We build light aircraft to order for small freight operators, who want to fly parts and parcels between regional airfields without a pilot. We need a design for an electric blended-wing cargo drone, for about 24 aircraft a year, each sold to a single customer.

1. Payload is 500 kg over 500 km.
2. The hold offers at least 2.2 m³. It takes a loaded 1,200 × 800 mm Euro pallet, up to 500 mm high overall. Every base has a hoist.
3. Cargo is lashed with the operators' own fittings for 25.4 mm aircraft seat track.
4. Span is in the 12 m class. The aircraft must pass a hangar door 13 m wide and 3 m high.
5. Empty mass is 1,500 kg, batteries included.
6. Cruise is at least 180 km/h. Runways are paved and 1,800 m long.
7. The structure takes 2.5 g at full load.
8. The battery system runs at 700 V DC, to suit the operators' chargers.
9. If one power source for the controls fails, the control surfaces keep working. A ground operator must be able to stop the thrust remotely without losing control of the aircraft.
10. A base must be able to exchange a damaged outer wing without returning the aircraft to us.
11. The aircraft stands outdoors in rain and coastal air.
12. Build cost is at most €500,000 an aircraft, with tooling spread over the first two years. Customers repair dents themselves, with ordinary aircraft workshop skills.

Processes and suppliers are open. Please report any target that you can't reach, with the value that you do reach.

**Design reasoning**

**What the mission asks**

At 58 m/s, 500 km takes 2.4 h. Cruise needs an estimated 72 kW at the shafts, so 172 kWh, or about 185 kWh from the battery after losses. Ten modules of 19.2 kWh give 192 kWh and weigh 10 × 84.5 = 845 kg.

With about 2,220 kg at take-off, half the lift at 2.5 g is 27 kN. Nearly half of that acts outboard of the wing joint. Less the wing's own weight, the joint carries about 11.3 kN × 1.6 m = 18 kN·m.

**Where cargo, energy and thrust go**

| Choice | Taken | Rejected, and why |
|---|---|---|
| Loading | hatch in the roof | Belly door: the belly stands only about 0.5 m above the runway, so a 500 mm load has no clearance under it |
| Batteries | beside the hold, five a side | Outer wings: 190 mm deep at the root, while a module's smallest side is 228 mm |
| Thrust | two opposed propeller rows on a tail pylon | One row on one motor: its 520 N·m would have to be trimmed out, and one motor fault ends all thrust |
| Airframe | 0.8 mm aluminium on a plate frame | Carbon sandwich: moulds for a 12 m aircraft, spread over 48 |

Cost settles the last row. About 55 m² of 0.8 mm skin weighs 119 kg, so a skin of half that weight saves only some 60 kg. Bases can also patch aluminium.

The hold is about 1.9 × 1.9 × 0.7 m. With the hatch open, its hinge necks leave 823 mm across and the seals leave about 1,280 mm along. The pallet passes with 23 mm to spare across, too little to steer it by hand. Four seat tracks lie on a honeycomb floor.

**A wing that comes off**

A one-piece spar would save the joint, but then a damaged wing grounds the aircraft. Each front spar ends in a 15 mm tongue, held in a steel fork by two 25 mm pins 100 mm apart. The inner pin carries 18 / 0.1 = 180 kN, the outer one also the 11 kN of lift. Through the outer pin hole the 150 mm high tongue sees about 320 MPa, or 0.64 of 7075-T6's yield. A 16 mm pin at the rear spar and one electrical plug complete the joint.

**Two motors on one line**

Each frameless motor gives 260 N·m, which is 54 kW at 2,000 rpm, and peaks at 375 N·m. They drive concentric shafts directly, without a gearbox. The propellers are 1,540 mm across. With the aircraft standing 3° nose-up, their tips reach about 2.5 m above the runway, under the 3 m door.

At 2,400 rpm a blade pulls 0.36 kg·m × (251 rad/s)² = 23 kN. Each hangs on a 16 mm shoulder in double shear: 23,000 / 402 = 57 MPa. Paired angular-contact bearings carry each row's thrust, and a floating bearing steadies each shaft's other end. One motor's 54 kW doesn't hold the 72 kW cruise. It only stretches the descent. This stays open: either the motors grow until one holds level flight, or the buyer must agree to routes with landing sites in reach.

**Moving the surfaces and the gear**

| Motion | Needed | Given |
|---|---|---|
| Elevon | 0.5 × 2,060 Pa × 0.39 m² × 0.26 m = 104 N·m | 200 N·m |
| Rudder | 0.5 × 2,060 Pa × 0.085 m² × 0.28 m = 25 N·m | 30 N·m |
| Nose steering | 0.8 × 2.6 kN × 30 mm = 62 N·m | 75 N·m |
| Leg retraction | about 310 N·m, estimate | actuator sold for 500 N·m |

The 0.5 is an assumed hinge-moment coefficient; the nose tyre's friction of 0.8 and its 30 mm scrub arm are assumed too. The surfaces are reckoned at 58 m/s. At 64 m/s the rudder already needs all 30 N·m, so its travel must shrink with speed or its actuator grow. Elevons use arms and horns of equal 105 mm radius, so the pushrod sees 250 N·m / 0.105 m = 2.4 kN at peak torque. A winglet is too thin for a linkage, so its actuator stands on the rudder's hinge line.

Each leg has a 120 mm stroke and a folding brace that rests past centre. In a side landing the brace pins take 73 kN. At 22 mm in double shear that is 96 MPa.

**Pieces and processes at 24 a year**

| Family | Material | Process, and what it asks |
|---|---|---|
| Body and wing skins | 6061-T4, 0.8 mm | stretch-formed; panels fit 3,000 × 1,500 mm sheet |
| Ribs, bulkheads, body spars | 7075-T6 plate | laser-cut; flat, with windows and slots |
| Clips and cleats | 6063-T6, 6061-T6 angle | sawn and drilled; clips in few standard angles |
| Elevon and rudder skins | 5052-H32 | rolled round the nose, welded at the trailing edge |
| Blades, 576 a year | 7075-T6 | forged; draft on the roots |
| Hubs, shields, gear legs | 7075-T6 | turned, then drilled or milled |
| Root fork | 42CrMo4 | laser-cut, bent, welded, then reamed |
| Propeller shafts, pins, axles | 42CrMo4 | turned; inner shaft sawn and ground |

Skins are bonded. Blind rivets at the ends of straps and rows of clips stop peeling. Batteries, motors, inverters, actuators, wheels, shock absorbers, bearings and sensors are bought.

**700 V, 28 V and coolant**

Five 140 V modules in series make each 700 V pack. Each pack feeds one inverter and motor, and has its own disconnect, service plug and charge port. Each side's 5 kW radiator covers losses of about 8% at 54 kW, or 4.3 kW. Peak torque at 2,000 rpm gives 79 kW and at least 6.3 kW of losses, so its permitted duration must be calculated. Motor cables and hoses climb inside the pylon.

Each side's 28 V bus has a converter and a standby battery. The remote stop opens only the drive contactors, so the surfaces keep their supply. Brake and steering cables loop under their trunnions and slacken as the gear comes down.

**Build and service order**

1. Join spars, ribs and bulkheads in a jig. Lay the cargo floor, then bond and bolt the cleats.
2. Fit the power units, gear and pylon.
3. Bond the lower skins, then the upper ones.
4. Build the motor unit on the bench and bolt it to the pylon's bed.
5. Build each wing apart and pin it on.
6. Bolt up the front blades with the nacelle off. The rear row goes on as one unit.
7. Close the nacelle and pylon, fit the batteries from below, then close the covers.

Screwed belly covers reach the batteries, power units and wing pins. The frame needs jacking points, so that a battery change can be done on trestles. One must prop the tail when 845 kg leaves the front, and a lift table must lower each module.

**Check against the brief**

| Target | Verdict |
|---|---|
| 1. 500 kg | not shown: floor panel, beams and rail screws need a sum at 2.5 g; flight to be tested |
| 1. 500 km | missed in service: cruise alone takes 185 of 192 kWh; about 400 km with a reserve |
| 2. Hold and pallet | hold met: about 2.5 m³ for 2.2 m³; pallet to be tested with guides over the 823 × 1,280 mm opening |
| 3. Seat track | met: MS33601 track, 25.4 mm pitch |
| 4. Span, door | met: 12.09 m over the winglets for 13 m, about 2.5 m high for 3 m |
| 5. Empty mass 1,500 kg | missed: about 1,720 kg |
| 6. Cruise, runway | to be tested: estimates are 209 km/h and a 1,400 m run to lift-off at peak torque; landing and aborted take-off are still to be estimated |
| 7. 2.5 g | to be tested; tongue at 0.64 of yield |
| 8. 700 V | nominal voltage met: 5 × 140 V; a full pack stands higher, which must be matched to the chargers and the 800 V equipment |
| 9. Control supply, remote stop | missed if a distribution board fails; else to be tested, provided by standby batteries and separate contactors |
| 10. Wing exchange | to be tested; three pins and a plug a side, but fork and front tongue are reamed together, so a spare wing must be reamed to its aircraft at the base |
| 11. Weather | to be tested; coatings, hatch seal and belly drains provided |
| 12. Cost, dents | not costed; aluminium skins and laser-cut plate serve it; prices and hours must be added up against €500,000. Dents can be patched, but repair instructions must be written and tried |

For the buyer: a 500 km range needs a bigger battery, 1,500 kg a smaller one. Which target gives way?

These weak spots remain:

- Climb is only about 2.6% at rated power. Light-aircraft rules ask 8.3%, so motors, inverters and radiators must grow, with the fuses, contactors and cables that feed them; they add mass.
- The main tyres bottom at a sink speed of about 2.25 m/s. Light-aircraft rules ask about 2.7 m/s here, so the legs need more stroke, and their bays and doors room for it.
- Cargo must be centred at 3.3 m from the nose or further aft, or the rotation speed rises. Pitch stability sets an aft limit too, which must be found.
- A failed distribution board takes both elevons and the rudder on its side. Each surface needs an isolated feed from each board, and the root plug more pins.
- Nobody may stand on the skin, so loading needs a stand that reaches over the body. It must have guard rails and guides that centre the pallet, and every base needs one.

**Grounded by control feeds, climb and legs**

The changes asked for above aren't yet in the model that follows. These three and the open sums on loads, balance, heat, full-pack voltage and runway hold up its first flight, the others its delivery.

design.py (build123d, millimetres) builds the pieces and their assembly, and ends with product, the parts list, where each made piece names the folder of its shop programs. Its other words: bodies: what moves as one, the first standing still; joins: how the copies of a body hold; joints: a tree, each at 0 in the pose drawn; stops: copies that meet at the end of a range; loops: pins that close a linkage; cables: drawn only; order: each copy with the way it comes from, and how far; show: about six seconds of the product at work; carries: the load of its use; yearly: how many are made in a year; spec: the ratings, loads, sizes and flows of such a product; drives: what moves each axis; tools: tool points with their payload; balances: it walks, flies, swims or balances; tolerances: datums, sizes and fits that matter, by piece. Part 1 of 8:

FILE: design.py
"""Electric blended-wing cargo drone: 500 kg over 500 km, 12 m span.

Aircraft coordinates: X aft from the nose, Y to the right wing, Z up from the body's chord.
"""

import math
from collections import defaultdict
from contextlib import contextmanager
from functools import cache
from itertools import pairwise

from build123d import *


def polar(radius, angle):
    return radius * math.cos(math.radians(angle)), radius * math.sin(math.radians(angle))


DATUM = 460.4  # height of the nose over the lowest point of the belly
RUNWAY, NOSE_STILT = 900, 175  # depth of the main tyres under the chord; the nose tyre reaches further, so that it stands 3 degrees nose-up
SKIN = 0.8
BOND = 0.1  # bond line under the skins
SEAM = 0.3  # half the gap between two fixed panels
LAP, JOGGLE = 20, 4  # a skin is bonded over this width to a butt strap, a nose strip or the next skin; run of a joggle
DOOR_GAP = 3  # round doors, covers and control surfaces
SIDES = (1, -1)  # right, left
UPPER, LOWER = 1, -1

# Centre body: control rows at even steps from the centre line to the wing root
ROOT_Y = 2640
BODY_ROWS = [  # leading edge x, trailing edge x, chord z, depth above the chord, depth below
    (-30, 5750, -10, 620, 456),
    (60, 5730, 0, 618, 448),
    (385, 5712, 12, 600, 427),
    (1040, 5693, 26, 532, 385),
    (1960, 5675, 40, 420, 325),
    (2900, 5656, 55, 298, 240),
    (3620, 5637, 70, 200, 165),
    (4050, 5619, 85, 132, 108),
    (4250, 5600, 100, 110, 80),
]
EDGE_HALF = 1  # half the thickness of a trailing edge
REFLEX, REFLEX_RUN = 70, 320  # the body's tail sweeps up, which trims the aircraft in place of the elevons; its rise, and the length in which that fades to 1/e

# Spine: its creases spread from the nose to the trailing edge
SPINE_START, SPINE_END, SPINE_HALF, SPINE_FLARE = 260, 5650, 1720, 1.42
SPINE_RISE, SPINE_SHOULDER, RIDGE_RISE, RIDGE_HALF = 50, 55, 14, 45
SPINE_LAP = 25  # the side panels reach this far under the spine

# Outer wing and winglet
TIP_Y = 5725
TIP_ROW = (5865, 6905, 282, 84, 38)
WASHOUT = 18  # the tip's trailing edge stands this much higher than its leading edge
TIP_MITRE, WINGLET_CANT = 26, 50
KNEE = (5920, 6955, 5890, 477, 57, 63)  # leading edge x, trailing edge x, y, z, half thickness, lean
CROWN = (5900, 6955, 5995, 885, 52, 75.6)

# Pylon and nacelle
PYLON_FOOT, PYLON_HEAD = (4980, 5715, -60), (5300, 6060, 880)  # leading edge x, trailing edge x, z
PYLON_HALF = 46
THRUST_Z = 960
NACELLE_NOSE, NACELLE_END, SPINNER_TIP, NACELLE_RADIUS, NACELLE_TAPER = 5100, 6070, 6565, 189, 0.62
NACELLE_SKIN = 1
NACELLE_MOUTH = [(5385, 37), (5520, 37), (5730, 29), (5875, 18)]  # over the pylon: x, half width

CASTLE, CASTLE_NUT, SPLIT_PIN, THRUST_WASHER = 20, (30, 16, 22, 4.5), 4, (42, 21, 4)  # on pins and axles, DIN 935: across, hexagon's height, height, slot
CLEAR = {3: 3.4, 4: 4.5, 5: 5.5, 6: 6.6, 8: 9, 10: 11, 12: 13.5, 16: 17.5}  # ISO 273 clearance holes

# Body frame
NOSE_FRAME_X, HOLD_FRONT, HATCH_FRONT, HOLD_REAR, FRONT_SPAR_X, REAR_SPAR_X, PYLON_FRAME_X = 520, 2070, 2667, 3970, 4490, 5055, 5560
KEEL_Y, NOSE_BAY_Y, TRAY_RIB_Y, HOLD_HALF, BATTERY_RIB_Y, BLEND_RIB_Y, ROOT_RIB_Y = 165, 257, 660, 950, 1442, 2050, 2625
WEB, RIB_T, WALL, FRONT_SPAR_T, REAR_SPAR_T, BEAM_T, PYLON_RIB_T = 3, 1.5, 1.2, 15, 8, 10, 6
INBOARD, OUTBOARD, AFT, AHEAD = 1, -1, 1, -1  # the faces of a rib, and of a spar or bulkhead
BLADE_DEPTH, BLADE_END, BOX_STRINGER_END = 28, 2598, 2385  # the stringers under the body's upper skin
BOX_STRINGERS_X, BAY_STRINGERS_X, TAIL_STRINGERS_X = [4570 + 79 * k for k in range(6)], (4150, 4305, 4400), (5200,)
CLIP_T, CLIP_LAP, CLIP_LINE, CLIP_GAP = 0.9, 16, 9.5, 1.2  # clips of extruded bevel angle lap web and skin; their holes from the heel; paste adhesive fills up to this gap
CLIP_LENGTH, SHORT_CLIP_LENGTH, CLIP_PITCH, STRINGER_CLIP_PITCH = 70, 28, 180, 220
CLIPS = {**{f"Clip {turn}": (CLIP_LENGTH, turn) for turn in (88, 82, 75, 67)}, "Short clip": (SHORT_CLIP_LENGTH, 88)}  # length, turn from one leg to the other
CLEAT, CLEAT_WALL, CLEAT_LENGTH = 25, 3, 80
CLEAT_SPREAD = {1: (0,), 2: (-0.2, 0.2), 3: (-0.2, 0, 0.2)}  # from the middle of a joint, in shares of its height
CLEAT_LINE, CLEAT_BOLTS = 15, (29, 15)  # two M5 in each leg: from the corner; from the middle, staggered so that a key reaches them
SKIN_RIVET, RIVET_HOLE, RIVET_GRIPS = 3.2, 3.3, {"Skin rivet": 1.9, "Web rivet": 2.9}  # blind rivets at the ends of the butt straps stop peeling, and earth the panels
RIVETED_WEBS = ("Hold front bulkhead", "Hold wall", "Bay stringer 3", "Outer box rib", "Inner tail rib", "Outer tail rib", "Wing rib 2")  # their end clips are riveted too
STRAP_RIVETS, LAP_RIVETS = (8, 45), (0.06, 0.67)  # from a strap's ends; in the lap of the wing's skins, at these shares of the chord
STIFFENER = 500  # length, of the wing stringers' angle
WEDGE_WIDTH = 16  # wedges are bonded between the skins of a trailing edge, and the gaps between them are sealed
EDGE_WEDGES = {"Body wedge": (5.5, 28.5, 100), "Fin wedge": (1.2, 19, 200)}  # thin edge, angle, length; the short ones follow the curved tail
CHIN_END, BELLY_SEAM = 1320, 2630  # the skin is split into panels that fit a 3000 x 1500 sheet
FLOOR_Z, FLOOR_T, RAILS_Y = -225, 10, (250, 700)  # underside of the floor
BEAM_SCREWS_Z = (FLOOR_Z - 14, FLOOR_Z - 42)  # through the bulkheads into the floor beams' ends
RAIL_PITCH, RAIL_HOLES, RAIL_SLOT = 25.4, 72, 4  # airline seat track
RAIL_SCREWS = sorted(side * RAIL_PITCH * (2.5 + 4 * k) for k in range(9) for side in SIDES)  # after every fourth hole
HATCH_HALF, COAMING_DEPTH, HATCH_RIB_DEPTH = 452, 60, 30
SEAL_T, SEAL_FREE, SEAL_DEPTH, SEAL_BITE = 8, 16, 12, 0.5  # the hatch squeezes its seal by a quarter; it is drawn squeezed

# Openings in the belly (x from, x to, y from, y to)
AVIONICS_OPENING = (210, 470, -330, 330)
NOSE_DOOR = (600, 1715, -133, 133)
BATTERY_OPENING = (2740, 3945, 905, 1487)
WHEEL_DOOR, LEG_DOOR = (3992, 4462, 290, 902), (3992, 4462, 900, 1318)
GEAR_OPENING = (*WHEEL_DOOR[:3], LEG_DOOR[3])
SYSTEMS_OPENING = (4530, 5015, 40, 1380)
ROOT_OPENING = (4400, 5220, 2410, 2595)
TUNNEL_OPENING = (4050, 4404, -140, 140)
VENTS = [(x, x + 24, 803, 1159) for x in (4575, 4620, 4665, 4856, 4901, 4946)]  # three let air in, three let it out
DUCT, DUCT_T = (4807, 4985, 799, 1163), 2  # from the radiator to the outlets
OPENING_CORNER = 12
TAB, TAB_T, TAB_INSET, TAB_END = 30, 5, 8, 120  # round nut plate under a cover's edge; it serves as a door's stop too
PORT, PORT_FLANGE, PORT_DEPTH = 60, 76, 50  # flush sockets, sensors and antennas
CAMERA_PORT, AIR_DATA_PORT, BEACON_PORT, LINK_PORT, SATELLITE_PORT = (1000, 420), (760, 420), (1450, 460), (1700, 560), (4230, 300)
PITOT = (8, 70, 27)  # an air-data probe's tube: diameter, height over the skin, half length
SERVICE_X, SERVICE_INSET, SERVICE_FLANGE, SERVICE_CIRCLE = 5250, 52, (94, 14), 77  # a charge port for each pack, in reach from the trailing edge
SERVICE_PORT, SERVICE_HOLE, SERVICE_SCREWS = (SERVICE_X, BATTERY_RIB_Y - RIB_T / 2 - SERVICE_INSET), SERVICE_FLANGE[0] + 2, (-38, 38)
PACK_PORT, DISCONNECT_AT = (HOLD_FRONT + WALL / 2 + SERVICE_INSET, 1040), (2560, -100)  # each pack's service plug; x and z of its contactors on the hold's wall
BATTERY_VENTS = [(x, x + 24, 1100, 1300) for x in (2790, 3870)]
DRAIN, FRONT_DRAINS, MIDDLE_DRAINS = 6, [(2025, 35), (2570, 35), (2570, 285)], [(2830, 735)]  # where the nose bay and each bay under the floor are lowest when parked

# Outer wing structure
RIB_START, RIB_PITCH, RIB_COUNT, TIP_RIB_Y, WING_RIB_T, FIRST_RIB_T, TIP_RIB_T = 2680, 352, 9, 5660, RIB_T, 2, WEB
WING_SEAM = RIB_START + 4 * RIB_PITCH - 12  # just inboard of the fifth rib
FRONT_SPAR_SHARE, REAR_SPAR_AHEAD = 0.25, 460  # share of the chord; ahead of the trailing edge
FRONT, REAR = 0, 1
CAPS = ((50, 8), (25, 6))  # width, thickness
CAP_LEG = (3, 16)  # the front caps' two legs lap the web and the tongue: thickness, depth
CAP_STITCHES, STITCH_DEPTH = [570 + 393 * k for k in range(7)], 9  # a screw in each bay keeps that lap from peeling
SPAR_WEBS = (4, 3)
TONGUES = ((FRONT_SPAR_T, 3015, 75), (REAR_SPAR_T, 2860, 30))  # thickness, y of the outer end, half height of the lug
ROOT_PINS = ((25, (45, 145)), (16, (120,)))  # diameter; places from the kink, on the lug's neutral axis
PIN_EDGE, PIN_PLAY, PIN_FLATS = 1.6, 0.06, (30, 19)  # edge distance in diameters; play of a pin; across the flats of its head
SHIM, PIN_SHIM = 1.5, (48, 25.5)  # each shim is peeled or picked to its gap on assembly, and bedded in epoxy where the gap tapers
FORK_PLAY = SHIM + BOND  # on each side of spar and tongue: room for the plate's thickness, the straps' bends and the welds' shrinkage
BODY_SPAR_END, PIN_Z, CAP_START_Y, CAP_END_Y, WEB_SPLICE_Y = 2405, 115, 2700, 5640, 3900
STRAP_T, STRAP_RADIUS, STRAP_LEG = 6, 20, 208
STRAP_ROWS = (-75, -125, -175)  # from the kink; the first lies over two diameters from the spar's end
STRAP_BOLTS = ((16, [(x, z) for x in STRAP_ROWS for z in (-42, 42)]), (10, [(x, 0) for x in STRAP_ROWS]))
STRAP_HOLES, FITTED_BOLT = (STRAP_BOLTS[FRONT][0], CLEAR[STRAP_BOLTS[REAR][0]]), 30  # the fork is reamed for shoulder screws of this length
KINK_RIB_Y, GUSSET_REACH = 2428, 110
CAP_SCREWS, CAP_COUNTERSINK = [30 + 56 * k for k in range(6)], 18
STRINGER, STRINGER_Y, STRINGER_NOTCH = (15, 1.5, 3200), 4150, 13  # angle: leg, wall, length; where its middle lies; half of its notch in a rib
STRINGERS = [  # skin, share of the chord, ahead of that; between the spars the upper skin has six bays, 60 wide at the root
    *((UPPER, FRONT_SPAR_SHARE + (1 - FRONT_SPAR_SHARE) * k / 6, (REAR_SPAR_AHEAD + 26) * k / 6 - 20) for k in range(1, 6)),
    *((UPPER, share, ahead) for share, ahead in ((0.115, 0), (0.172, 0), (1, 348))),
    *((LOWER, share, 0) for share in (0.12, 0.35)),
]
RIB_NOSE = 28  # the ribs start behind the nose strips
HARNESS_SHARE, HARNESS_HOLE = 0.34, 40  # the wing's harness runs at this share of the chord
SPLICE_HALF, SPLICE_BOLTS_Y, SPLICE_EDGE = 156, (52, 90, 128), 45
SPLICES = ((16, 20), (12, 12))  # thread, thickness
WINGLET_SPARS_X, WINGLET_SPAR_T, WINGLET_RIB_S, WINGLET_RIB_T = (6097, 6419), 8, 100, 6
TIP_STRAP_Z, TIP_STRAP_HALF, TIP_STRAP_LEG = 306, 32, 108  # steel straps splice the winglet's spars to the wing's
TIP_SCREWS = [(along, z) for along in (40, 94) for z in (-22, 22)]

# Elevons and rudders
SURFACE_CHORD, ELEVON_TRAVEL, RUDDER_TRAVEL = 280, (-30, 25), 25  # an elevon goes further up than down
ELEVON_NOSE, RUDDER_NOSE = 38, 30  # radii
ELEVON_START_Y, ELEVON_LENGTH, ELEVON_PITCH = 2780, 1526, 1530
ELEVON_HINGES, HORN_AT, HORN_T, HORN_HUB, HORN_RADIUS = (76, 750, 1290), 775, 8, 14, 105
BRACKET_T, BRACKET_HALF, BRACKET_EYE, BRACKET_SCREWS = 10, 36, 15, (-25, 25)
SHROUD, RUDDER_SHROUD = 16, 12  # the fixed skins end this far ahead of the hinge
HINGE_PIN, HINGE_RING, HINGE_RING_WIDTH, HINGE_BALL_WIDTH = 8, 19, 6, 11  # spherical bearing GEG8
HINGE_GAP, HINGE_SCREW, HINGE_NUT = 11.6, 20, (30, 8)  # between a hinge's ribs; its shoulder screw; the round nut plate
HINGE_WINDOWS, HINGE_WINDOW = [(z - 56, z - 10) for z in ELEVON_HINGES], (16, 6)  # under the nose, for screw and key; reach round the nose and along the side
ELEVON_SLOTS = [*((z, HINGE_GAP, 2, 2) for z in ELEVON_HINGES), (HORN_AT, 8.6, 72, 2)]  # round the nose: place, width, reach into the lower and the upper side
SERVO_BOX = (126, 84, 120)  # elevon actuator: along the chord, high, along its axis
SERVO_SCREWS = [(y, z) for y in (-30, 30) for z in (25, 105)]
SERVO_AT, ARM_CIRCLE, PUSHROD = 785, 36, 180
PUSHROD_SHANK, PUSHROD_THREAD = 10, (8, 24)  # a plain shank between the two threads keeps it from buckling
SMALL_SERVO = (22, 80, 70)  # rudder and door actuator: half width, reach beside its axis, length
SMALL_SERVO_TOP = [(x, y) for x in (45, 70) for y in (-14, 14)]
SMALL_SERVO_SIDE = [(x, z) for x in (30, 68) for z in (-22, -58)]
SMALL_OUTPUT, GRUBS, GRUB_LENGTH = 32, (150, 210), 8  # two set screws press the hexagon into a corner of its socket, without play
ELEVON_OPENING = (-335, -85, 735, 915)  # under the actuator, along the hinge's X and Z
RUDDER_OPENING = (-165, 65, 8, 165)  # beside the actuator, likewise
ELEVON_COVER_SCREWS, RUDDER_COVER_SCREWS = (760, 860), ((FRONT, 45), (FRONT, 135), (REAR, 50))
HEX_SHAFT, HEX_SOCKET, SURFACE_RIB_T, RUDDER_RIB_T = 14, 20, 3, 8

# Swan-neck hinges of the hatch and the gear doors
NECK_RADIUS, NECK_WIDTH, NECK_T, NECK_HUB = 146, 20, 8, 17
HATCH_HINGE_Y, HATCH_ARMS, HATCH_OPEN, HATCH_SPOKE = 540, (-420, 420), 80, -105
STRUT_ANCHOR, HATCH_STOP_RADIUS = (-290, -190), 60
STRUT_PIN, NECK_PIN, WASHER = polar(NECK_RADIUS, -HATCH_OPEN), 8, 1.6
LATCHES_X, LATCH_Y, LATCH_HOLE = (2800, 3140, 3480, 3840), -402, 22
LATCH_BARREL, LATCH_FLANGE, LATCH_GRIP, LATCH_REACH, LATCH_BLOCK_AT = 24, 44, 60.5, 54, 20
DOOR_OPEN, DOOR_SPOKE, DOOR_AXIS_DEPTH, DOOR_RIB_DEPTH = 85, -75, 40, 22
WHEEL_DOOR_OPEN = 48  # the tyre passes it, and its edge stays clear of the runway
LEG_DOOR_OPEN, LEG_DOOR_SPOKE = 110, -93  # it stays open beside the leg, and leans out so far that it clears the runway with strut and tyre bottomed
DOOR_STOPS_Y = {"Nose": -80, "Wheel": 640, "Leg": 960}
MAIN_DOOR_SHAFT, NOSE_DOOR_SHAFT = (4058, 320, (20, 300)), (700, 950, (60, 930))  # x of the actuator, length, arms
DOWEL, DOWEL_SEAT, SMALL_BUSH, BLOCK_T, BLOCK_SCREWS = 8, 12, 10, 10, (16, 38)

# Landing gear: X along the retracted leg, Y up, Z along the trunnion
MAIN_PIVOT, NOSE_PIVOT = (1250, 30), (700, 10)  # y and z; x and z
MAIN_TYRE, NOSE_TYRE = (440, 160, 152), (360, 126, 127)  # 6.00-6 and 5.00-5: diameter, width, rim
MAIN_LEG, NOSE_LEG = RUNWAY + MAIN_PIVOT[1] - MAIN_TYRE[0] / 2, RUNWAY + NOSE_STILT + NOSE_PIVOT[1] - NOSE_TYRE[0] / 2
WHEEL_OFFSET, HUB_HALF = 180, 55  # the tyre's sidewall stands 20 clear of the caliper, to grow and to bulge
BAY_HALF, GEAR_PLATE, LINK_PLAY = NOSE_BAY_Y - WEB / 2, 20, 0.5
BRACE_ANCHOR, BRACE_PIN, BRACE_LINK, BRACE_HALF = (420, 60), (200, 0), 247, 25
LINK_PIN, LINK_BUSH, LINK_COUNTERSINK, PAST_CENTRE, BRACE_STOP_AT = 22, 25, 30, 1, 65
CLEVIS_T, PIN_WAY = 12, 38  # the lower brace is two plates, so that its pins take a side landing's 73 kN in double shear; hole in a wall to draw a pin
ANCHOR_FLANGE, ANCHOR_CIRCLE, ANCHOR_BORE = (80, 15), 62, 22
CHEEK_BOLTS = [(x, y) for x in (-50, 370) for y in (-25, 75)]
BLOCK_BOLTS = [(x, y) for x in (-50, 50) for y in (-25, 75)]
CHEEK_TIE, CHEEK_TIE_BAR = (-15, 78), 20  # it shares the trunnion's thrust between cheek and block
DRAG_Y = 1283  # here an angle leads a main wheel's drag from the front spar into the cooling tray
GEAR_DRIVE_HALF, GEAR_DRIVE_LENGTH, DRIVE_MOUNT_T = 55, 124, 12
DRIVE_DOWELS, DRIVE_DOWEL_SEAT, DRIVE_SCREWS = [(0, -31), (0, 31)], 10.07, [(z, y) for z in (44, 104) for y in (-40, 40)]
TRUNNION_HALF, TRUNNION_BOSS, TRUNNION_NECK, TRUNNION_FLATS, LEVER_CIRCLE = 248.5, 124, 54, (-170, 110), 86
TRUNNION_BORE, JOURNAL_BORE, JOURNAL_SEAT = 32, 24, 90  # the leg hangs on two pins, which draw out through the bay's walls to let it down
CROSS_BOLT_AT, NECK_FLATS = 158, (52, 30)  # a bolt holds each pin; across the flats under it, their length
TRUNNION_JOURNAL, TRUNNION_BUSH, BUSH_FLANGE = 35, 39, 2
SHORT_PIN, LEVER_DOWEL_SEAT, OVERSIZE = 50, 22, 0.03  # the hardened pins are bought oversize, and press into their reamed holes
LEG_TOP, LEG_SEAT, LEG_END, LEG_OUTSIDE, LEG_SPIGOT, LEG_BORE, LEG_PIN = -34, 34, 460, 90, 84, 72, 16
PISTON, PISTON_TOP, PISTON_HEAD, STROKE, STOP_PIN_AT = 70, 293, 80, 120, 350
SLIDER = (40, 20, 66)  # along the leg, wide, along the stop pin
GUIDE_BUSH, GUIDE_LENGTH, GUIDES_AT = 75, 40, (295, 420)
AXLE, AXLE_SPIGOT, AXLE_PIN, AXLE_HEAD_FLATS, AXLE_BORE = 35, 46, LEG_PIN, 41, (25, 135)
WHEEL_BEARING, WHEEL_BEARING_WIDTH = 62, 18  # taper roller bearing 32007
STEER_AT, STEER_LENGTH, STEER_CIRCLE, CROWN_CIRCLE, CROWN_T = 602, 83, 84, 50, 15
FORK_HALF, FORK_T, FORK_SCREWS = 80, 10, (-24, 24)  # the new tyre runs 25 clear of the crown and 17 of the plates
CALIPER_SCREWS = [(50, -28), (50, 28)]
BRAKE_DISC, BRAKE_DISC_AT = (220, 140, 30), 39  # outside, bore, thickness; its face along the axle. It stays off the runway on a flat or bottomed tyre
BRAKE_RECESS, PAD_RADIUS = 14, 72  # depth of the disc's bore, over the axle's flange and the caliper's screws; the pads' inner edge
BRAKE_DRUM, CALIPER_JAW, CALIPER_BRIDGE, HEAT_SHIELD_AT, HEAT_SHIELD_T = 122, 10, 40, 83, 0.5
SHOCK_STUD = (12, 15)

# Propeller drive: two frameless motors in line on concentric shafts
MOTOR_X, SHIELD_T, HOUSING_LENGTH = 5520, 20, 205
HOUSING_OUTSIDE, STATOR_OUTSIDE, STATOR_BORE, STACK_AT, STACK, ROTOR_BORE = 276, 260, 202, 32, 150, 176
SHIELD_OUTSIDE, SHIELD_FLAT, SHIELD_SPIGOT, SHIELD_HUB, TIE_CIRCLE = 316, 143, 3, 32, 294
SHIELDS_X = [MOTOR_X + k * (SHIELD_T + HOUSING_LENGTH) for k in range(3)]
HOUSING_PORTS = ((17, 25), (47, 12), (72, 12))  # cable, coolant in, coolant out: place, diameter
JACKET_STEP, JACKET_LEAD = 2, 4  # the bore narrows in two tapered steps, so that each O-ring passes the ports untouched
O_RINGS, O_RING_CORD, O_RINGS_AT = (257, 255), 3, (4, STACK - 4)  # squeezed by a fifth
MOTOR_CABLE, PORT_LANES = 19, (-2.5, 9.5)  # screened, 3 x 16 mm2, for 150 C; its place and that of the sensors' cable in their port
STATOR_SCREWS, STATOR_SCREWS_AT = (60, 120, 180, 240, 300), 27  # they clock the stator and take its torque; the top one bleeds the jacket
NIPPLE_PITCH, NIPPLE_LENGTH = 1.5, 28
INNER_SHAFT, OUTER_SHAFT, OUTER_BORE = 40, 65, 50
INNER_SHAFT_X, OUTER_SHAFT_X, PILOT_BEARING_X = (5470, 6425), (5762, 6181), 6200
CARRIERS_X, HUBS_X = ((5524, 5584), (5780, 5835)), ((6070, 6165), (6345, 6427))  # the keyed bores
SLIDING = 0.02  # play of a seat that is pushed on by hand
TIE_ROD, RESOLVER_HUB = 510, 20
KEY = (12, 8, 45)  # DIN 6885 A
BEARING_WIDTH, INNER_BEARING, OUTER_BEARING, PILOT_BEARING = 18, 80, 100, 68  # 7208; 7013 and 6013; 6008
BED = (5395, 5995, 70, 20)  # x from, x to, width, thickness
BED_SCREWS_Y, BED_EAR = (-56, 56), (11, 26)  # in ears beside the pylon, where a key reaches them with the nacelle off; radii of an ear's tip and root
PYLON_TUBE, PYLON_SWEEP = (80, 50, 4), 18
PYLON_TUBES = ((5455, -70), (5672, -20))  # x at the bed, z at the foot
PYLON_BOLTS = [(along, across) for along in (24, 74) for across in (-20, 20)]
CRUSH_SLEEVE = 16
TIE_ANGLE, TIE_BOLTS = (80, 10, 50), (36, 63)  # bolted to a spar: leg, wall, length; bolts in its other leg
FORMERS_Z = (290, 520, 725)
COWL_RING_T, COWL_SCREWS = 8, (25, 75, 125)  # degrees from the top

# Propeller: two rows of twelve blades, of opposite hands
PROP_RADIUS, BLADES = 770, 12
PROP_PITCH = 1900  # the motors reach their full power at the 50 m/s of lift-off, and cruise at 58 m/s on 2070 rpm and 72 kW
ROWS_X, ROW_CLOCK = (6148, 6397), 7
TANGS = ((104, 130, 156), (48, 74, 98))  # inner radius, bolt circle's radius, outer radius
TANG_T, HUB_PLATE, CLAMP_PLATE = 24, 13, 14
BLADE_BOLT = (16, 50)  # a ground shoulder in double shear holds twice a blade's pull at 2400 rpm
BLADE_ROWS = [(215, 58, 16), (260, 68, 13), (330, 76, 11), (420, 80, 9), (510, 80, 7.5), (600, 76, 6.5), (680, 68, 5.5), (735, 54, 4.5), (PROP_RADIUS, 30, 3.5)]  # radius, chord, thickness
BLADE_NECK, BLADE_EDGE = (38, 21), 1.8  # blunt edges of a forged blade
SPINNERS = [(6074, 6123, 288), (6175, 6269, 68), (6273, 6372, 176), (6424, 6555, 6.6)]  # x from, x to, hole
SPINNER_T = 1.5

# Battery and equipment
MODULE, MODULE_COUNT, MODULE_PITCH, MODULE_START, MODULE_Z = (228, 400, 470), 5, 234, 2880, -140
MODULE_FLANGE, MODULE_SCREWS = (34, 8), [(x, y) for x in (-80, 80) for y in (-220, 220)]
BATTERY_RAIL = (40, 8)  # angle: leg, wall
TRAY_T, TRAY_Z, TRAY_X, TUNNEL_X = 5, 120, 4782, 4227  # the units hang under their trays
AVIONICS_Z, DAMPER = 60, 20
DAMPERS = [(x, y) for x in (-NOSE_BAY_Y + 20, NOSE_BAY_Y - 20) for y in (-170, 170)]
UNIT_BASE, PLUG_LENGTH, ROOT_PLUG = 5, 12, 30
SMOKE_SENSOR = (265, 400)  # y and z on the hold's front bulkhead
BOARD_T, STANDOFF, BOARD_EDGE = 1.6, 10, 5
BOARDS = {"Flight computer": (120, 70), "Distribution board": (260, 100)}
BOARD_POSTS = {"Distribution board": [(x, y) for x in (-51, 51) for y in (-26, 26)]}  # between the fuses
BOARD_PLUGS = {"Flight computer": [(x, 27) for x in (-20, 0, 20, 40, -40)], "Distribution board": [(34 * k, y) for y in (-40, 40) for k in range(-3, 4)]}
BOARD_PORTS = {  # of a distribution board: fuse and rated current in amperes; the two inputs are fused at their sources
    "MANAGER": (2, 0.3),
    "AVIONICS": (7.5, 2.5),
    "NOSE_GEAR": (15, 5),
    "MAIN_GEAR": (15, 5),
    "CONTACTORS": (2, 0.5),
    "INNER_ELEVON": (20, 9),
    "OUTER_ELEVON": (20, 9),
    "BRAKE": (5, 2.2),
    "INVERTER": (2, 0.7),
    "CONVERTER": (0, 0),
    "BATTERY": (0, 0),
    "PUMP": (5, 2.2),
    "FAN": (7.5, 4.3),
    "RUDDER": (5, 1.6),
}
UNITS = {  # as sold, kg, size, plugs across and along
    "Inverter": ("SiC motor inverter 800 V 150 A 80 kW, liquid cooled", 7.5, (200, 290, 90), (5, 1)),
    "Converter": ("isolated DC/DC converter 700 V to 28 V 1.2 kW", 2.8, (150, 230, 70), (2, 1)),
    "Standby battery": ("LiFePO4 battery 26 V 20 Ah with protection, thermistor, 60 A fuse and master relay", 4.9, (130, 180, 110), (2, 1)),
    "Junction box": ("two-channel junction box 800 V 150 A, each with drive and charge contactors, 3 branch fuses and insulation monitor", 7, (240, 300, 110), (4, 3)),
    "Pack disconnect": ("battery disconnect unit 800 V 150 A with 160 A fuse, 2 contactors, precharge and battery manager", 2.4, (200, 140, 80), (5, 1)),
    "Radiator": ("radiator 5 kW with fan 28 V 120 W", 3.2, (360, 110, 240), (3, 1)),
    "Coolant pump": ("coolant pump 28 V 60 W, 12 l/min, on a filled 1.5 l reservoir", 2.8, (130, 180, 110), (3, 1)),
    "Radio": ("command link radio 28 V 15 W", 0.35, (70, 110, 40), (2, 1)),
    "Transponder": ("Mode S transponder 28 V 8 W", 0.2, (66, 90, 30), (2, 1)),
}
EARTHED = ("Inverter", "Converter", "Junction box", "Pack disconnect")  # each case has an earth lead of 16 mm2; the faces under the lugs are bared
EARTH_POINTS, EARTH_LUG = [(135, 25), (95, 25), (55, 25)], (11, 2, 24, 7.5)  # in the front spar; palm, its thickness, reach, barrel
WING_EARTH_POINTS = ((4722, 165), (570, 190))  # in a wing's second rib, and in its front tongue

# Cable ways: place along the plate, z, diameter
SIGNAL_WAY, PACK_WAY, CROSS_WAY, NOSE_WAY, BAY_WAY = (45, -252, 40), (105, -252, 40), (3350, -280, 40), (320, -150, 40), (1900, -150, 40)
FRONT_WAY, REAR_WAY, WING_WAY, HOSE_WAY, GEAR_WAY = (90, -70, 90), (97, -15, 76), (4690, -10, 50), (4900, -70, 40), (4430, -50, 40)
PYLON_WAYS = [(5310, 45, 76), (5505, 48, 64)]
RESOLVER_WAY = (75, THRUST_Z - 148)  # y and z: outside the bed's ears and the shields' feet, under the cowl rings
LOOP_ON_FRAME = ((80, -85, -140), (-55, -62, -140), (-55, -62, -90))  # from a leg's pivot: its cable passes under the trunnion and turns back
LOOP_ON_LEG = ((45, -80, -60), (120, -20, -50))  # between frame and leg it hangs free, and slackens as the gear comes down
SMOKE_WAY, SERVICE_WAY, TAIL_WAY = (330, 330, 40), (400, -58, 40), (5200, 20, 40)
GROMMET_BORES, GROMMET_LIP, GROMMET_RIM = {40: 32, 50: 40}, 2.2, 2.5
LIGHTENING = {  # round holes, likewise; those beside the nose bay are hand holes too
    "Nose bay rib": [(950, -200, 220), (1290, -150, 310), (1660, -130, 320), (720, 290, 220), (1010, 320, 280), (1400, 310, 390), (1835, 320, 360), (1950, -310, 140), (1930, 30, 150), (1620, 520, 100)],
    "Nose rib": [(1170, 50, 150), (1440, 70, 300), (1820, 90, 380)],
    "Battery rib": [(2640, 80, 220)],
    "Blend bulkhead": [(1650, 90, 240), (1920, 85, 160)],
    "Hold front bulkhead": [(-1140, 60, 260), (1140, 60, 260)],
    "Front spar": [(90, 130, 110), (1375, 205, 110), (1385, 65, 90), (1360, -75, 110)],
    "Centre rib": [(4650, -50, 160), (4900, -25, 120)],
    "Blend nose rib": [(4125, 80, 170), (4335, 80, 170)],
    "Inner tail rib": [(5340, 60, 110), (5455, 60, 70)],
    "Middle tail rib": [(5160, 80, 100), (5290, 95, 90), (5405, 85, 80)],
    "Outer tail rib": [(5155, 85, 100), (5275, 85, 80)],
    "Pylon rib": [(5150, 85, 90)],
    "Keel rib": [(4130, 260, 220), (4355, 245, 170)],
    "Kink rib": [(330, 0, 50), (410, 0, 40), (480, 0, 30)],
}
WAYS = {
    "Nose bulkhead": [NOSE_WAY],
    "Nose bay rib": [BAY_WAY],
    "Hold front bulkhead": [SIGNAL_WAY, SMOKE_WAY],
    "Hold rear bulkhead": [SIGNAL_WAY, PACK_WAY],
    "Hold wall": [CROSS_WAY],
    "Inner floor beam": [CROSS_WAY],
    "Outer floor beam": [CROSS_WAY],
    "Keel rib": [GEAR_WAY],
    "Front spar": [FRONT_WAY],
    "Rear spar": [REAR_WAY, SERVICE_WAY],
    "Inner tail rib": [TAIL_WAY],
    "Inner box rib": [WING_WAY, HOSE_WAY],
    "Middle box rib": [WING_WAY],
    "Outer box rib": [WING_WAY],
    "Pylon rib": PYLON_WAYS,
}


# ---------------------------------------------------------------- the aircraft's surfaces


def steps(a, b, count):
    return [a + (b - a) * k / count for k in range(count + 1)]


def zero_of(f, a, b):
    """Where f changes its sign between a and b."""
    below = f(a) < 0
    for _ in range(40):
        m = (a + b) / 2
        a, b = (m, b) if (f(m) < 0) == below else (a, m)
    return a


def foil(u):
    """Thickness of the aerofoil at u squared of its chord: 1 at a third of it."""
    return 1.5 * math.sqrt(3) * u * (1 - u * u)


def blunt(share):
    """Room for the seam at the leading edge, and for two skins at the trailing edge."""
    return BOND / 2 + EDGE_HALF * share


@cache
def body_row(y):
    rows = [BODY_ROWS[1], *BODY_ROWS, tuple(2 * a - b for a, b in zip(BODY_ROWS[-1], BODY_ROWS[-2]))]
    s = abs(y) / ROOT_Y * (len(BODY_ROWS) - 1)
    k = min(int(s), len(BODY_ROWS) - 2)
    t = s - k
    shares = ((1 - t) ** 3, 3 * t**3 - 6 * t * t + 4, 1 + 3 * t + 3 * t * t - 3 * t**3, t**3)
    return [sum(w * v for w, v in zip(shares, column)) / 6 for column in zip(*rows[k : k + 4])]


def wing_row(y):
    share = (abs(y) - ROOT_Y) / (TIP_Y - ROOT_Y)
    return [a + (b - a) * share for a, b in zip((*BODY_ROWS[-1], 0), (*TIP_ROW, WASHOUT))]


def reflex(x, y):
    return REFLEX * (1 - (y / ROOT_Y) ** 2) * math.exp((x - body_row(y)[1]) / REFLEX_RUN)


def body_point(y, u, side):
    lead, trail, z, above, below = body_row(y)
    x = lead + (trail - lead) * u * u
    return Vector(x, y, z + reflex(x, y) + side * ((above if side > 0 else below) * foil(u) + blunt(u * u)))


def wing_point(y, u, side):
    lead, trail, z, above, below, twist = wing_row(y)
    return Vector(lead + (trail - lead) * u * u, y, z + twist * u * u + side * ((above if side > 0 else below) * foil(u) + blunt(u * u)))


def pylon_point(z, u, side):
    share = (z - PYLON_FOOT[2]) / (PYLON_HEAD[2] - PYLON_FOOT[2])
    lead, trail, _ = (a + (b - a) * share for a, b in zip(PYLON_FOOT, PYLON_HEAD))
    return Vector(lead + (trail - lead) * u * u, -side * (PYLON_HALF * foil(u) + blunt(u * u)), z)


def sunk(surface, station, u, side, depth):
    """The point of a section that lies depth under the surface."""
    point = surface(station, u, side)
    along = (surface(station, u + 1e-5, side) - point).normalized()
    across = surface(station + 0.01, u, side) - point
    normal = along.cross(across).normalized() * side
    square = Vector(0, 0, 1) if surface is pylon_point else Vector(0, 1, 0)
    inward = square * normal.dot(square) - normal
    inward *= depth / inward.dot(inward)
    return point + inward - along * (inward.X / along.X if u == 1 else 0)  # a trailing edge is cut square to the chord


def outer_z(x, y, side):
    lead, trail, z, above, below, twist = (*body_row(y), 0) if abs(y) <= ROOT_Y else wing_row(y)
    share = max((x - lead) / (trail - lead), 0)
    return z + (reflex(x, y) if abs(y) <= ROOT_Y else twist * share) + side * ((above if side > 0 else below) * foil(math.sqrt(share)) + blunt(share))


def crease(x):
    return SPINE_HALF * (x / SPINE_END) ** SPINE_FLARE


def spine_z(x, y, side=UPPER):
    fade = math.cos(math.pi / 2 * (x / BODY_ROWS[0][1]) ** 3)
    shoulder = 1 - math.cosh(y / SPINE_SHOULDER) / math.cosh(crease(x) / SPINE_SHOULDER)
    return outer_z(x, y, UPPER) + 2 * SKIN + fade * shoulder * (SPINE_RISE + RIDGE_RISE / math.cosh(y / RIDGE_HALF))


def on_spine(x, y):
    return abs(y) < crease(x) - 2 * SPINE_LAP


def normal_at(height, x, y, side):
    z = height(x, y, side)
    return Vector(z - height(x + 0.01, y, side), z - height(x, y + 0.01, side), 0.01).normalized() * side


def inner_z(x, y, side, depth=SKIN + BOND, spine=None):
    """Height of what is bonded under the upper or the lower skin."""
    height = spine_z if side > 0 and (on_spine(x, y) if spine is None else spine) else outer_z
    return height(x, y, side) - depth / normal_at(height, x, y, side).Z


def on_belly(x, y, heading=(1, 0, 0)):
    """A plane on the lower skin, its Z pointing out."""
    normal = normal_at(outer_z, x, y, LOWER)
    return Plane((x, y, outer_z(x, y, LOWER)), Vector(heading) - normal * normal.dot(Vector(heading)), normal)


CHORD_STEPS = [s * (0.35 + 0.65 * s) for s in steps(0, 1, 16)]
BODY_STEPS = [0.12 * s + 0.88 * math.sin(math.pi / 2 * s) ** 2 + 0.25 * s * (1 - s) ** 2 for s in steps(0, 1, 32)]


def curve(points):
    return Edge.make_spline(points, parameters=list(range(len(points))))


def body_lines(side, depth):
    return [[sunk(body_point, y, u, side, depth) for u in BODY_STEPS] for y in steps(-ROOT_Y, ROOT_Y, 64)]


def tip_line(side, depth, shares=CHORD_STEPS):
    """The section in the mitre between wing and winglet."""
    mitre = Plane((0, TIP_Y, TIP_ROW[2]), z_dir=(0, *polar(1, TIP_MITRE)))
    ends = [[sunk(wing_point, y, u, side, depth) for y in (ROOT_Y, TIP_Y)] for u in shares]
    return [a + (b - a) * ((mitre.origin - a).dot(mitre.z_dir) / (b - a).dot(mitre.z_dir)) for a, b in ends]


def wing_lines(side, depth):
    return [[sunk(wing_point, ROOT_Y, u, side, depth) for u in CHORD_STEPS], tip_line(side, depth)]


def lapped_wing_lines(side, depth):
    """The outer panels are joggled to lie under the inner ones."""
    rows = ((ROOT_Y, SKIN + BOND), (WING_SEAM, SKIN + BOND), (WING_SEAM + JOGGLE, 0))
    return [*([sunk(wing_point, y, u, side, depth + under) for u in CHORD_STEPS] for y, under in rows), tip_line(side, depth)]


def winglet_line(row, side, depth, shares):
    lead, trail, y, z, half, lean = row
    flat = lambda station, u, side: Vector(lead + (trail - lead) * u * u, station, side * (half * foil(u) + blunt(u * u)))
    return [sunk(flat, 0, u, side, depth).rotate(Axis.X, lean) + Vector(0, y, z) for u in shares]


def winglet_lines(side, depth, shares=CHORD_STEPS):
    seam = Vector(0, *polar(4 * SEAM, TIP_MITRE))
    return [[p + seam for p in tip_line(side, depth, shares)], *(winglet_line(row, side, depth, shares) for row in (KNEE, CROWN))]


def laid_winglet_lines(side, depth):
    """The winglet laid on its side, as its skins are formed."""
    return [[p.rotate(Axis.X, -WINGLET_CANT) for p in line] for line in winglet_lines(side, depth)]


def winglet_point(y, u, side):
    """On the winglet, turned so that its knee stands upright; y from there."""
    tip, knee, crown = (line[0].rotate(Axis.X, -KNEE[5]) for line in winglet_lines(side, 0, [u]))
    way = knee - tip if y < 0 else crown - knee
    return knee + way * (y / way.Y)


def tail_point(y, u, side):
    """On the body where the spine covers it."""
    point = body_point(y, u, side)
    return Vector(point.X, y, spine_z(point.X, y)) if side == UPPER else point


def pylon_lines(side, depth):
    return [[sunk(pylon_point, z, u, side, depth) for u in CHORD_STEPS] for z in (PYLON_FOOT[2], PYLON_HEAD[2])]


def spine_lines(side, depth):
    across = [math.copysign(0.25 * abs(s) + 0.75 * math.sin(math.pi / 2 * s) ** 2, s) for s in steps(-1, 1, 36)]
    stations = [SPINE_START + (BODY_ROWS[0][1] - SPINE_START) * (0.45 * s + 0.55 * math.sin(math.pi / 2 * s) ** 2) for s in steps(0, 1, 32)]
    return [[Vector(x, s * crease(x), inner_z(x, s * crease(x), side, depth, True)) for s in across] for x in stations]


def under_body_lines(side, depth):
    return body_lines(side, depth + SKIN + BOND)


def under_spine_lines(side, depth):
    return spine_lines(side, depth + SKIN + BOND)


NOSE_STRIPS = {  # bonded inside the leading edges, across the seam of the upper and the lower skins: surface, y from, y to
    "chin nose strip": (body_point, 24, 1365),
    "blend nose strip": (body_point, 1370, ROOT_Y - 10),
    "inner nose strip": (wing_point, ROOT_Y + 12, WING_SEAM - 2),
    "outer nose strip": (wing_point, WING_SEAM + 2, TIP_Y - 15),
    "winglet nose strip": (winglet_point, -230, 395),
    "Pylon nose strip": (pylon_point, 320, 780),
}
TRAILING_EDGES = {tail_point: (5, 1620, 16), body_point: (1730, 2630, 4), wing_point: (5512, 5712, 1), winglet_point: (-225, -15, 1), pylon_point: (130, 750, 3)}  # from, to, wedges


def wedge_section(name):
    thin, opening, _ = EDGE_WEDGES[name]
    thick = thin + 2 * WEDGE_WIDTH * math.tan(math.radians(opening / 2))
    return [(0, -thin / 2), (WEDGE_WIDTH, -thick / 2), (WEDGE_WIDTH, thick / 2), (0, thin / 2)]


@cache
def wedge_seats(surface):
    """The wedge that suits each stretch of a trailing edge, and its plane: X forward, Z along the edge."""
    stations, seats = steps(*TRAILING_EDGES[surface]), []
    for a, b in pairwise(stations):
        share = lambda s, run: math.sqrt(1 - run / (surface(s, 1, LOWER).X - surface(s, 0, LOWER).X))
        thin, thick = ({side: [sunk(surface, s, share(s, run), side, SKIN + BOND / 2) for s in steps(a, b, 2)] for side in SIDES} for run in (2, WEDGE_WIDTH + 5))
        middle = lambda row, k: (row[UPPER][k] + row[LOWER][k]) / 2
        along, forward = (middle(thin, 2) - middle(thin, 0)).normalized(), middle(thick, 1) - middle(thin, 1)
        plane = Plane(middle(thin, 1), forward - along * forward.dot(along), along)
        points = [plane.to_local_coords(p) for side in SIDES for row in (thin, thick) for p in row[side]]
        opening = 2 * math.degrees(math.atan(abs((points[4].Y - points[1].Y) / (points[4].X - points[1].X))))
        name = min(EDGE_WEDGES, key=lambda name: (not 0 < EDGE_WEDGES[name][0] - 2 * abs(points[1].Y) + 1 < 3, abs(EDGE_WEDGES[name][1] - opening)))
        slope = math.tan(math.radians(EDGE_WEDGES[name][1] / 2))
        above, below = (max(p.X - (abs(p.Y) - EDGE_WEDGES[name][0] / 2) / slope for p in points if p.Y * way > 0) for way in SIDES)
        seats.append((name, Plane(plane.from_local_coords(((above + below) / 2, (below - above) / 2 * slope)), plane.x_dir, along)))
    return seats


def edge_wedge(name):
    return plate(polygon(wedge_section(name)), EDGE_WEDGES[name][2])


def nose_plane(name):
    """X along a nose strip, Y down, Z out of the leading edge."""
    surface, *ends = NOSE_STRIPS[name]
    first, last = (surface(y, 0, UPPER) for y in ends)
    return Plane(first, last - first, (surface(ends[1], 0.5, UPPER) - surface(ends[1], 0.5, LOWER)).cross(last - first))


@cache
def nose_lines(name):
    """Gives the sections round a leading edge, in the strip's plane."""
    (surface, y0, y1), plane = NOSE_STRIPS[name], nose_plane(name)

    def section(y, depth):
        share = lambda side, run: zero_of(lambda u: math.hypot(*tuple(plane.to_local_coords(plane.origin + surface(y, u, side) - surface(y, 0, side)))[1:]) - run, 0, 0.4)
        lower, upper = ([sunk(surface, y, share(side, run), side, depth) for run in steps(0, LAP, 8)[1:]] for side in (LOWER, UPPER))
        edge = (sunk(surface, y, 0, LOWER, depth) + sunk(surface, y, 0, UPPER, depth)) / 2
        return [plane.to_local_coords(p) for p in (*upper[::-1], edge, *lower)]

    def trimmed(y, depth):
        """Its edges are cut along Z."""
        outside, points = (section(y, under + SKIN + BOND) for under in (0, depth))
        ways = [points[min(k + 1, len(points) - 1)] - points[max(k - 1, 0)] for k in range(len(points))]
        return [p + way * ((q.Y - p.Y) / way.Y) for p, q, way in zip(points, outside, ways)]

    stations = (y0 - 40, 0, y1 + 40) if surface is winglet_point else steps(y0 - 40, y1 + 40, 32 if surface is body_point else 4)
    return lambda _, depth: [trimmed(y, depth) for y in stations]


def lofted(sections):
    """A loft in bays of five sections; two to four sections are ruled."""
    if len(sections) < 5:
        return Solid.make_loft(sections, ruled=True)
    faces = [face for k in range(0, len(sections) - 1, 4) for face in Shell.make_loft(sections[k : k + 5]).faces()]
    return Solid(Shell([*faces, Face(sections[0]), Face(sections[-1])]))


@cache
def shell(lines, side):
    """One whole skin, lofted through its thin sections."""
    sections = []
    for out, within in zip(lines(side, 0), lines(side, SKIN)):
        sections.append(Wire([curve(out), Edge.make_line(out[-1], within[-1]), curve(within[::-1]), Edge.make_line(within[0], out[0])]))
    return lofted(sections)


# ---------------------------------------------------------------- skins


def box(x0, x1, y0, y1):
    return [(x0, y0), (x1, y0), (x1, y1), (x0, y1)]


def clipped(opening, inset=0):
    """The corners of an opening."""
    x0, x1, y0, y1 = (edge + way * inset for edge, way in zip(opening, (1, -1, 1, -1)))
    c = min(OPENING_CORNER, (x1 - x0) / 3)
    return [(x0 + c, y0), (x1 - c, y0), (x1, y0 + c), (x1, y1 - c), (x1 - c, y1), (x0 + c, y1), (x0, y1 - c), (x0, y0 + c)]


def cut_out(opening, inset=0):
    return polygon(clipped(opening, inset))


def polygon(points):
    turning = sum(a[0] * b[1] - b[0] * a[1] for a, b in zip(points, [*points[1:], points[0]]))
    return Face(Wire.make_polygon(points if turning > 0 else points[::-1]))


def panel(lines, side, outline, windows=(), holes=(), hole=0, plane=Plane.XY):
    """A panel trimmed from one of the skins."""
    with BuildPart() as part:
        add(shell(lines, side))
        with BuildSketch(plane):
            add(outline)
            for window in windows:
                add(window, mode=Mode.SUBTRACT)
        extrude(amount=2000, both=True, mode=Mode.INTERSECT)
        if holes:
            with Locations(*holes):
                Cylinder(hole / 2, 20, rotation=(0, 0, 40), mode=Mode.SUBTRACT)
    return part.part


def riveted(name, blank):
    with BuildPart() as part:
        add(blank)
        with Locations(*skin_rivets()[fitted(name)]):
            Cylinder(RIVET_HOLE / 2, 6, rotation=(0, 0, 40), mode=Mode.SUBTRACT)
    return part.part


def mirrored(right):
    with BuildPart() as part:
        add(right)
        mirror(about=Plane.XZ, mode=Mode.REPLACE)
    return part.part


def shoulder(x0, x1):
    """Upper panel between the spine and the leading edge."""
    start = max(x0 + SEAM, 2 * SPINE_START)
    edge = [(x, crease(x) - SPINE_LAP) for x in steps(start, x1 - SEAM, 6)]
    nose = [(x0, SEAM), (start - 100, SEAM)] if start > x0 + SEAM else []
    return panel(body_lines, UPPER, polygon([*nose, *edge, (x1 - SEAM, ROOT_Y - SEAM), (x0 + SEAM, ROOT_Y - SEAM)]))


def nose_strip(name):
    surface, _, end = NOSE_STRIPS[name]
    return panel(nose_lines(name), UPPER, polygon(box(0, round(nose_plane(name).to_local_coords(surface(end, 0, UPPER)).X), -100, 100)))


def half_width(x):
    """Where a bulkhead ends, just inside the leading edge."""
    return round(zero_of(lambda y: body_row(y)[0] - x, 0, ROOT_Y)) - 30


def across_seam(x, y0, y1=None):
    return x - LAP, x + LAP, y0, y1 or half_width(x)


BUTT_STRAPS = {  # bonded behind the seams of the body's skins: surface, side, (x from, x to, y from, y to)
    "chin butt strap": (under_body_lines, LOWER, across_seam(CHIN_END, NOSE_DOOR[3] + 2)),
    "belly butt strap": (under_body_lines, LOWER, across_seam(BELLY_SEAM, LAP + 1)),
    "bay butt strap": (under_body_lines, LOWER, across_seam(HOLD_REAR, LAP + 1)),
    "Keel butt strap": (under_body_lines, LOWER, (NOSE_DOOR[1] + 2, TUNNEL_OPENING[0] - 2, -LAP, LAP)),
    "Tail butt strap": (under_body_lines, LOWER, (TUNNEL_OPENING[1] + 2, SPINE_END, -LAP, LAP)),
    "front shoulder butt strap": (under_body_lines, UPPER, across_seam(HOLD_FRONT, round(crease(HOLD_FRONT)))),
    "rear shoulder butt strap": (under_body_lines, UPPER, across_seam(HOLD_REAR, round(crease(HOLD_REAR)))),
    "spine butt strap": (under_spine_lines, UPPER, across_seam(HOLD_REAR, HATCH_HALF + BEAM_T, HOLD_HALF - BEAM_T)),
    "Ridge butt strap": (under_spine_lines, UPPER, (FRONT_SPAR_X + LAP, REAR_SPAR_X - LAP / 2, -LAP, LAP)),
}


def butt_strap(name):
    lines, side, outline = BUTT_STRAPS[name]
    blank = panel(lines, side, polygon(box(*outline)))
    return riveted(name, blank) if name[0].islower() else blank


def belly(x0, x1, windows=(), holes=(), hole=PORT):
    return panel(body_lines, LOWER, polygon(box(x0 + SEAM, x1 - SEAM, SEAM, ROOT_Y - SEAM)), [cut_out(w) for w in windows], holes, hole)


def inside_of(edges):
    """Planes at a cover's screws, from those that touch the skin at its edge, X pointing there."""
    return [Plane(edge.origin - edge.x_dir * TAB_INSET, edge.x_dir, edge.z_dir) for edge in edges]

def cover_screws(opening):
    """Along the two long sides."""
    x0, x1, y0, y1 = opening
    length = max(x1 - x0, y1 - y0)
    end = min(TAB_END, length // 5)
    spread = steps(end, length - end, max(length // 400, 1))
    if x1 - x0 == length:
        return inside_of(on_belly(x0 + s, y, (0, way, 0)) for s in spread for y, way in ((y0, -1), (y1, 1)))
    return inside_of(on_belly(x, y0 + s, (way, 0, 0)) for s in spread for x, way in ((x0, -1), (x1, 1)))


def cover(opening, windows=()):
    return panel(body_lines, LOWER, cut_out(opening, 1), windows, cover_screws(opening), CLEAR[5])


def service_plane():
    """On the belly beside the middle tail rib, and square to it: Z points out, X to the rib."""
    spot = on_belly(*SERVICE_PORT)
    return Plane(spot.origin, (0, 1, 0), (spot.z_dir.X, 0, spot.z_dir.Z))


def pack_plane():
    """On the belly behind the hold's front bulkhead, and square to it: Z points out, X to the bulkhead."""
    spot = on_belly(*PACK_PORT)
    return Plane(spot.origin, (-1, 0, 0), (0, spot.z_dir.Y, spot.z_dir.Z))


def ports(*spots, hands=(1,)):
    return [on_belly(x, hand * y) for x, y in spots for hand in hands]


def door(opening):
    return panel(body_lines, LOWER, cut_out(opening, DOOR_GAP))


def on_back(x, y):
    """A plane on the spine, its Z pointing out and its X to the left."""
    normal = normal_at(spine_z, x, y, UPPER)
    return Plane((x, y, spine_z(x, y)), normal.cross(Vector(-1, 0, 0)), normal)


LATCH_PLANES = [on_back(x, LATCH_Y + LATCH_BLOCK_AT * on_back(x, LATCH_Y).z_dir.Y) for x in LATCHES_X]
SATELLITE_PLANES = [on_back(SATELLITE_PORT[0], hand * SATELLITE_PORT[1]) for hand in SIDES]


def hinge_point(y):
    x = wing_row(y)[1] - SURFACE_CHORD
    return Vector(x, y, (outer_z(x, y, UPPER) + outer_z(x, y, LOWER)) / 2)


@cache
def hinge_plane():
    """Inner end of the right elevons' hinge line: Z along it, X level and aft, Y down."""
    along = (hinge_point(TIP_RIB_Y) - hinge_point(ELEVON_START_Y)).normalized()
    return Plane(hinge_point(ELEVON_START_Y), along.cross(Vector(0, 0, 1)), along)


@cache
def rudder_plane():
    """Foot of the right rudder's hinge line at the winglet's knee: Z along it, X aft."""
    return Plane((KNEE[1] - SURFACE_CHORD, *KNEE[2:4]), (1, 0, 0), (0, *polar(1, CROWN[5])))


WINGLET_HEIGHT = math.dist(KNEE[2:4], CROWN[2:4])
RUDDER_FOOT = WINGLET_RIB_S + WINGLET_RIB_T + DOOR_GAP
RUDDER_LENGTH = round(WINGLET_HEIGHT - WINGLET_RIB_T - DOOR_GAP - RUDDER_FOOT)


@cache
def linkage():
    """In the hinge's frame: the rear spar's back, the height of its middle, and the axis of the elevon actuators."""
    y = 5100
    x = wing_row(y)[1] - REAR_SPAR_AHEAD
    spar = hinge_plane().to_local_coords(Vector(x, y, (outer_z(x, y, UPPER) + outer_z(x, y, LOWER)) / 2))
    back = spar.X + TONGUES[REAR][0] / 2 + SPAR_WEBS[REAR]
    return back, round(spar.Y), back - SPAR_WEBS[REAR] - SERVO_BOX[0] / 2


def from_hinge(corners, elevon=0):
    """An outline along the X and Z of an elevon's hinge, seen from above."""
    return polygon([tuple(hinge_plane().from_local_coords((x, 0, z + ELEVON_PITCH * elevon)))[:2] for x, z in corners])


def linkage_slot(x0, x1, elevon):
    return from_hinge(box(x0, x1, HORN_AT - 8, HORN_AT + 11), elevon)


def arm_slot(elevon):
    return linkage_slot(linkage()[2] - 65, linkage()[2] + 65, elevon)


def elevon_opening(elevon, inset=0):
    return from_hinge(clipped(ELEVON_OPENING, inset), elevon)


def elevon_cover_screws(elevon):
    hinge = hinge_plane().offset(ELEVON_PITCH * elevon)
    spots = [(hinge.from_local_coords((x, 0, z)), way) for x, way in zip(ELEVON_OPENING, (-1, 1)) for z in ELEVON_COVER_SCREWS]
    return inside_of(on_belly(spot.X, spot.Y, hinge.x_dir * way) for spot, way in spots)


def elevon_cover(elevon):
    return panel(wing_lines, LOWER, elevon_opening(elevon, 1), [arm_slot(elevon)], elevon_cover_screws(elevon), CLEAR[5])


def wing_skin(side, elevon):
    """The inner or the outer panel. The outer one's lap is cut away at the nose strip, the caps and the stringers."""
    bay = from_hinge(box(-SHROUD, 400, -2 * DOOR_GAP, ELEVON_PITCH + ELEVON_LENGTH + 2 * DOOR_GAP))
    openings = [linkage_slot(-50, 0, elevon), elevon_opening(elevon)] if side == LOWER else []
    if not elevon:
        return panel(wing_lines, side, polygon(box(4000, 7200, ROOT_Y + SEAM, WING_SEAM - SEAM)), [bay, *openings])
    y = WING_SEAM + (JOGGLE - LAP) / 2
    members = [(wing_row(y)[0], RIB_NOSE), *((spar_point(spar, y).X, CAPS[spar][0] / 2 + 3) for spar in (FRONT, REAR))]
    members += [(stringer_x(row, y), STRINGER[0] / 2 + 2) for row in STRINGERS if row[0] == side]
    notches = [polygon(box(x - half - 9, x + half + 9, ROOT_Y, WING_SEAM + JOGGLE + SEAM)) for x, half in members]
    return panel(lapped_wing_lines, side, polygon(box(4000, 7200, WING_SEAM - LAP, 6000)), [bay, *openings, *notches])


def on_winglet(x, height, way=1):
    """A plane on the laid winglet's outer skin, x aft of the rudder's hinge. Its Z points out, its X aft or forward."""
    lines = [curve([p.rotate(Axis.X, -WINGLET_CANT) for p in winglet_section(height + up, LOWER, 0)]) for up in (0, 0, 1)]
    origin, aft, above = (line @ zero_of(lambda s: (line @ s).X - rudder_plane().origin.X - at, 0, 1) for line, at in zip(lines, (x, x + 1, x)))
    return Plane(origin, (aft - origin) * way, (above - origin).cross(aft - origin))


def rudder_opening(inset=0):
    x0, x1, low, high = RUDDER_OPENING
    first, last = on_winglet(x0, low).origin, on_winglet(x0, high).origin
    return cut_out((first.X, first.X + x1 - x0, first.Y, last.Y), inset)


def rudder_cover_screws():
    return inside_of(on_winglet(RUDDER_OPENING[edge], height, 2 * edge - 1) for edge, height in RUDDER_COVER_SCREWS)
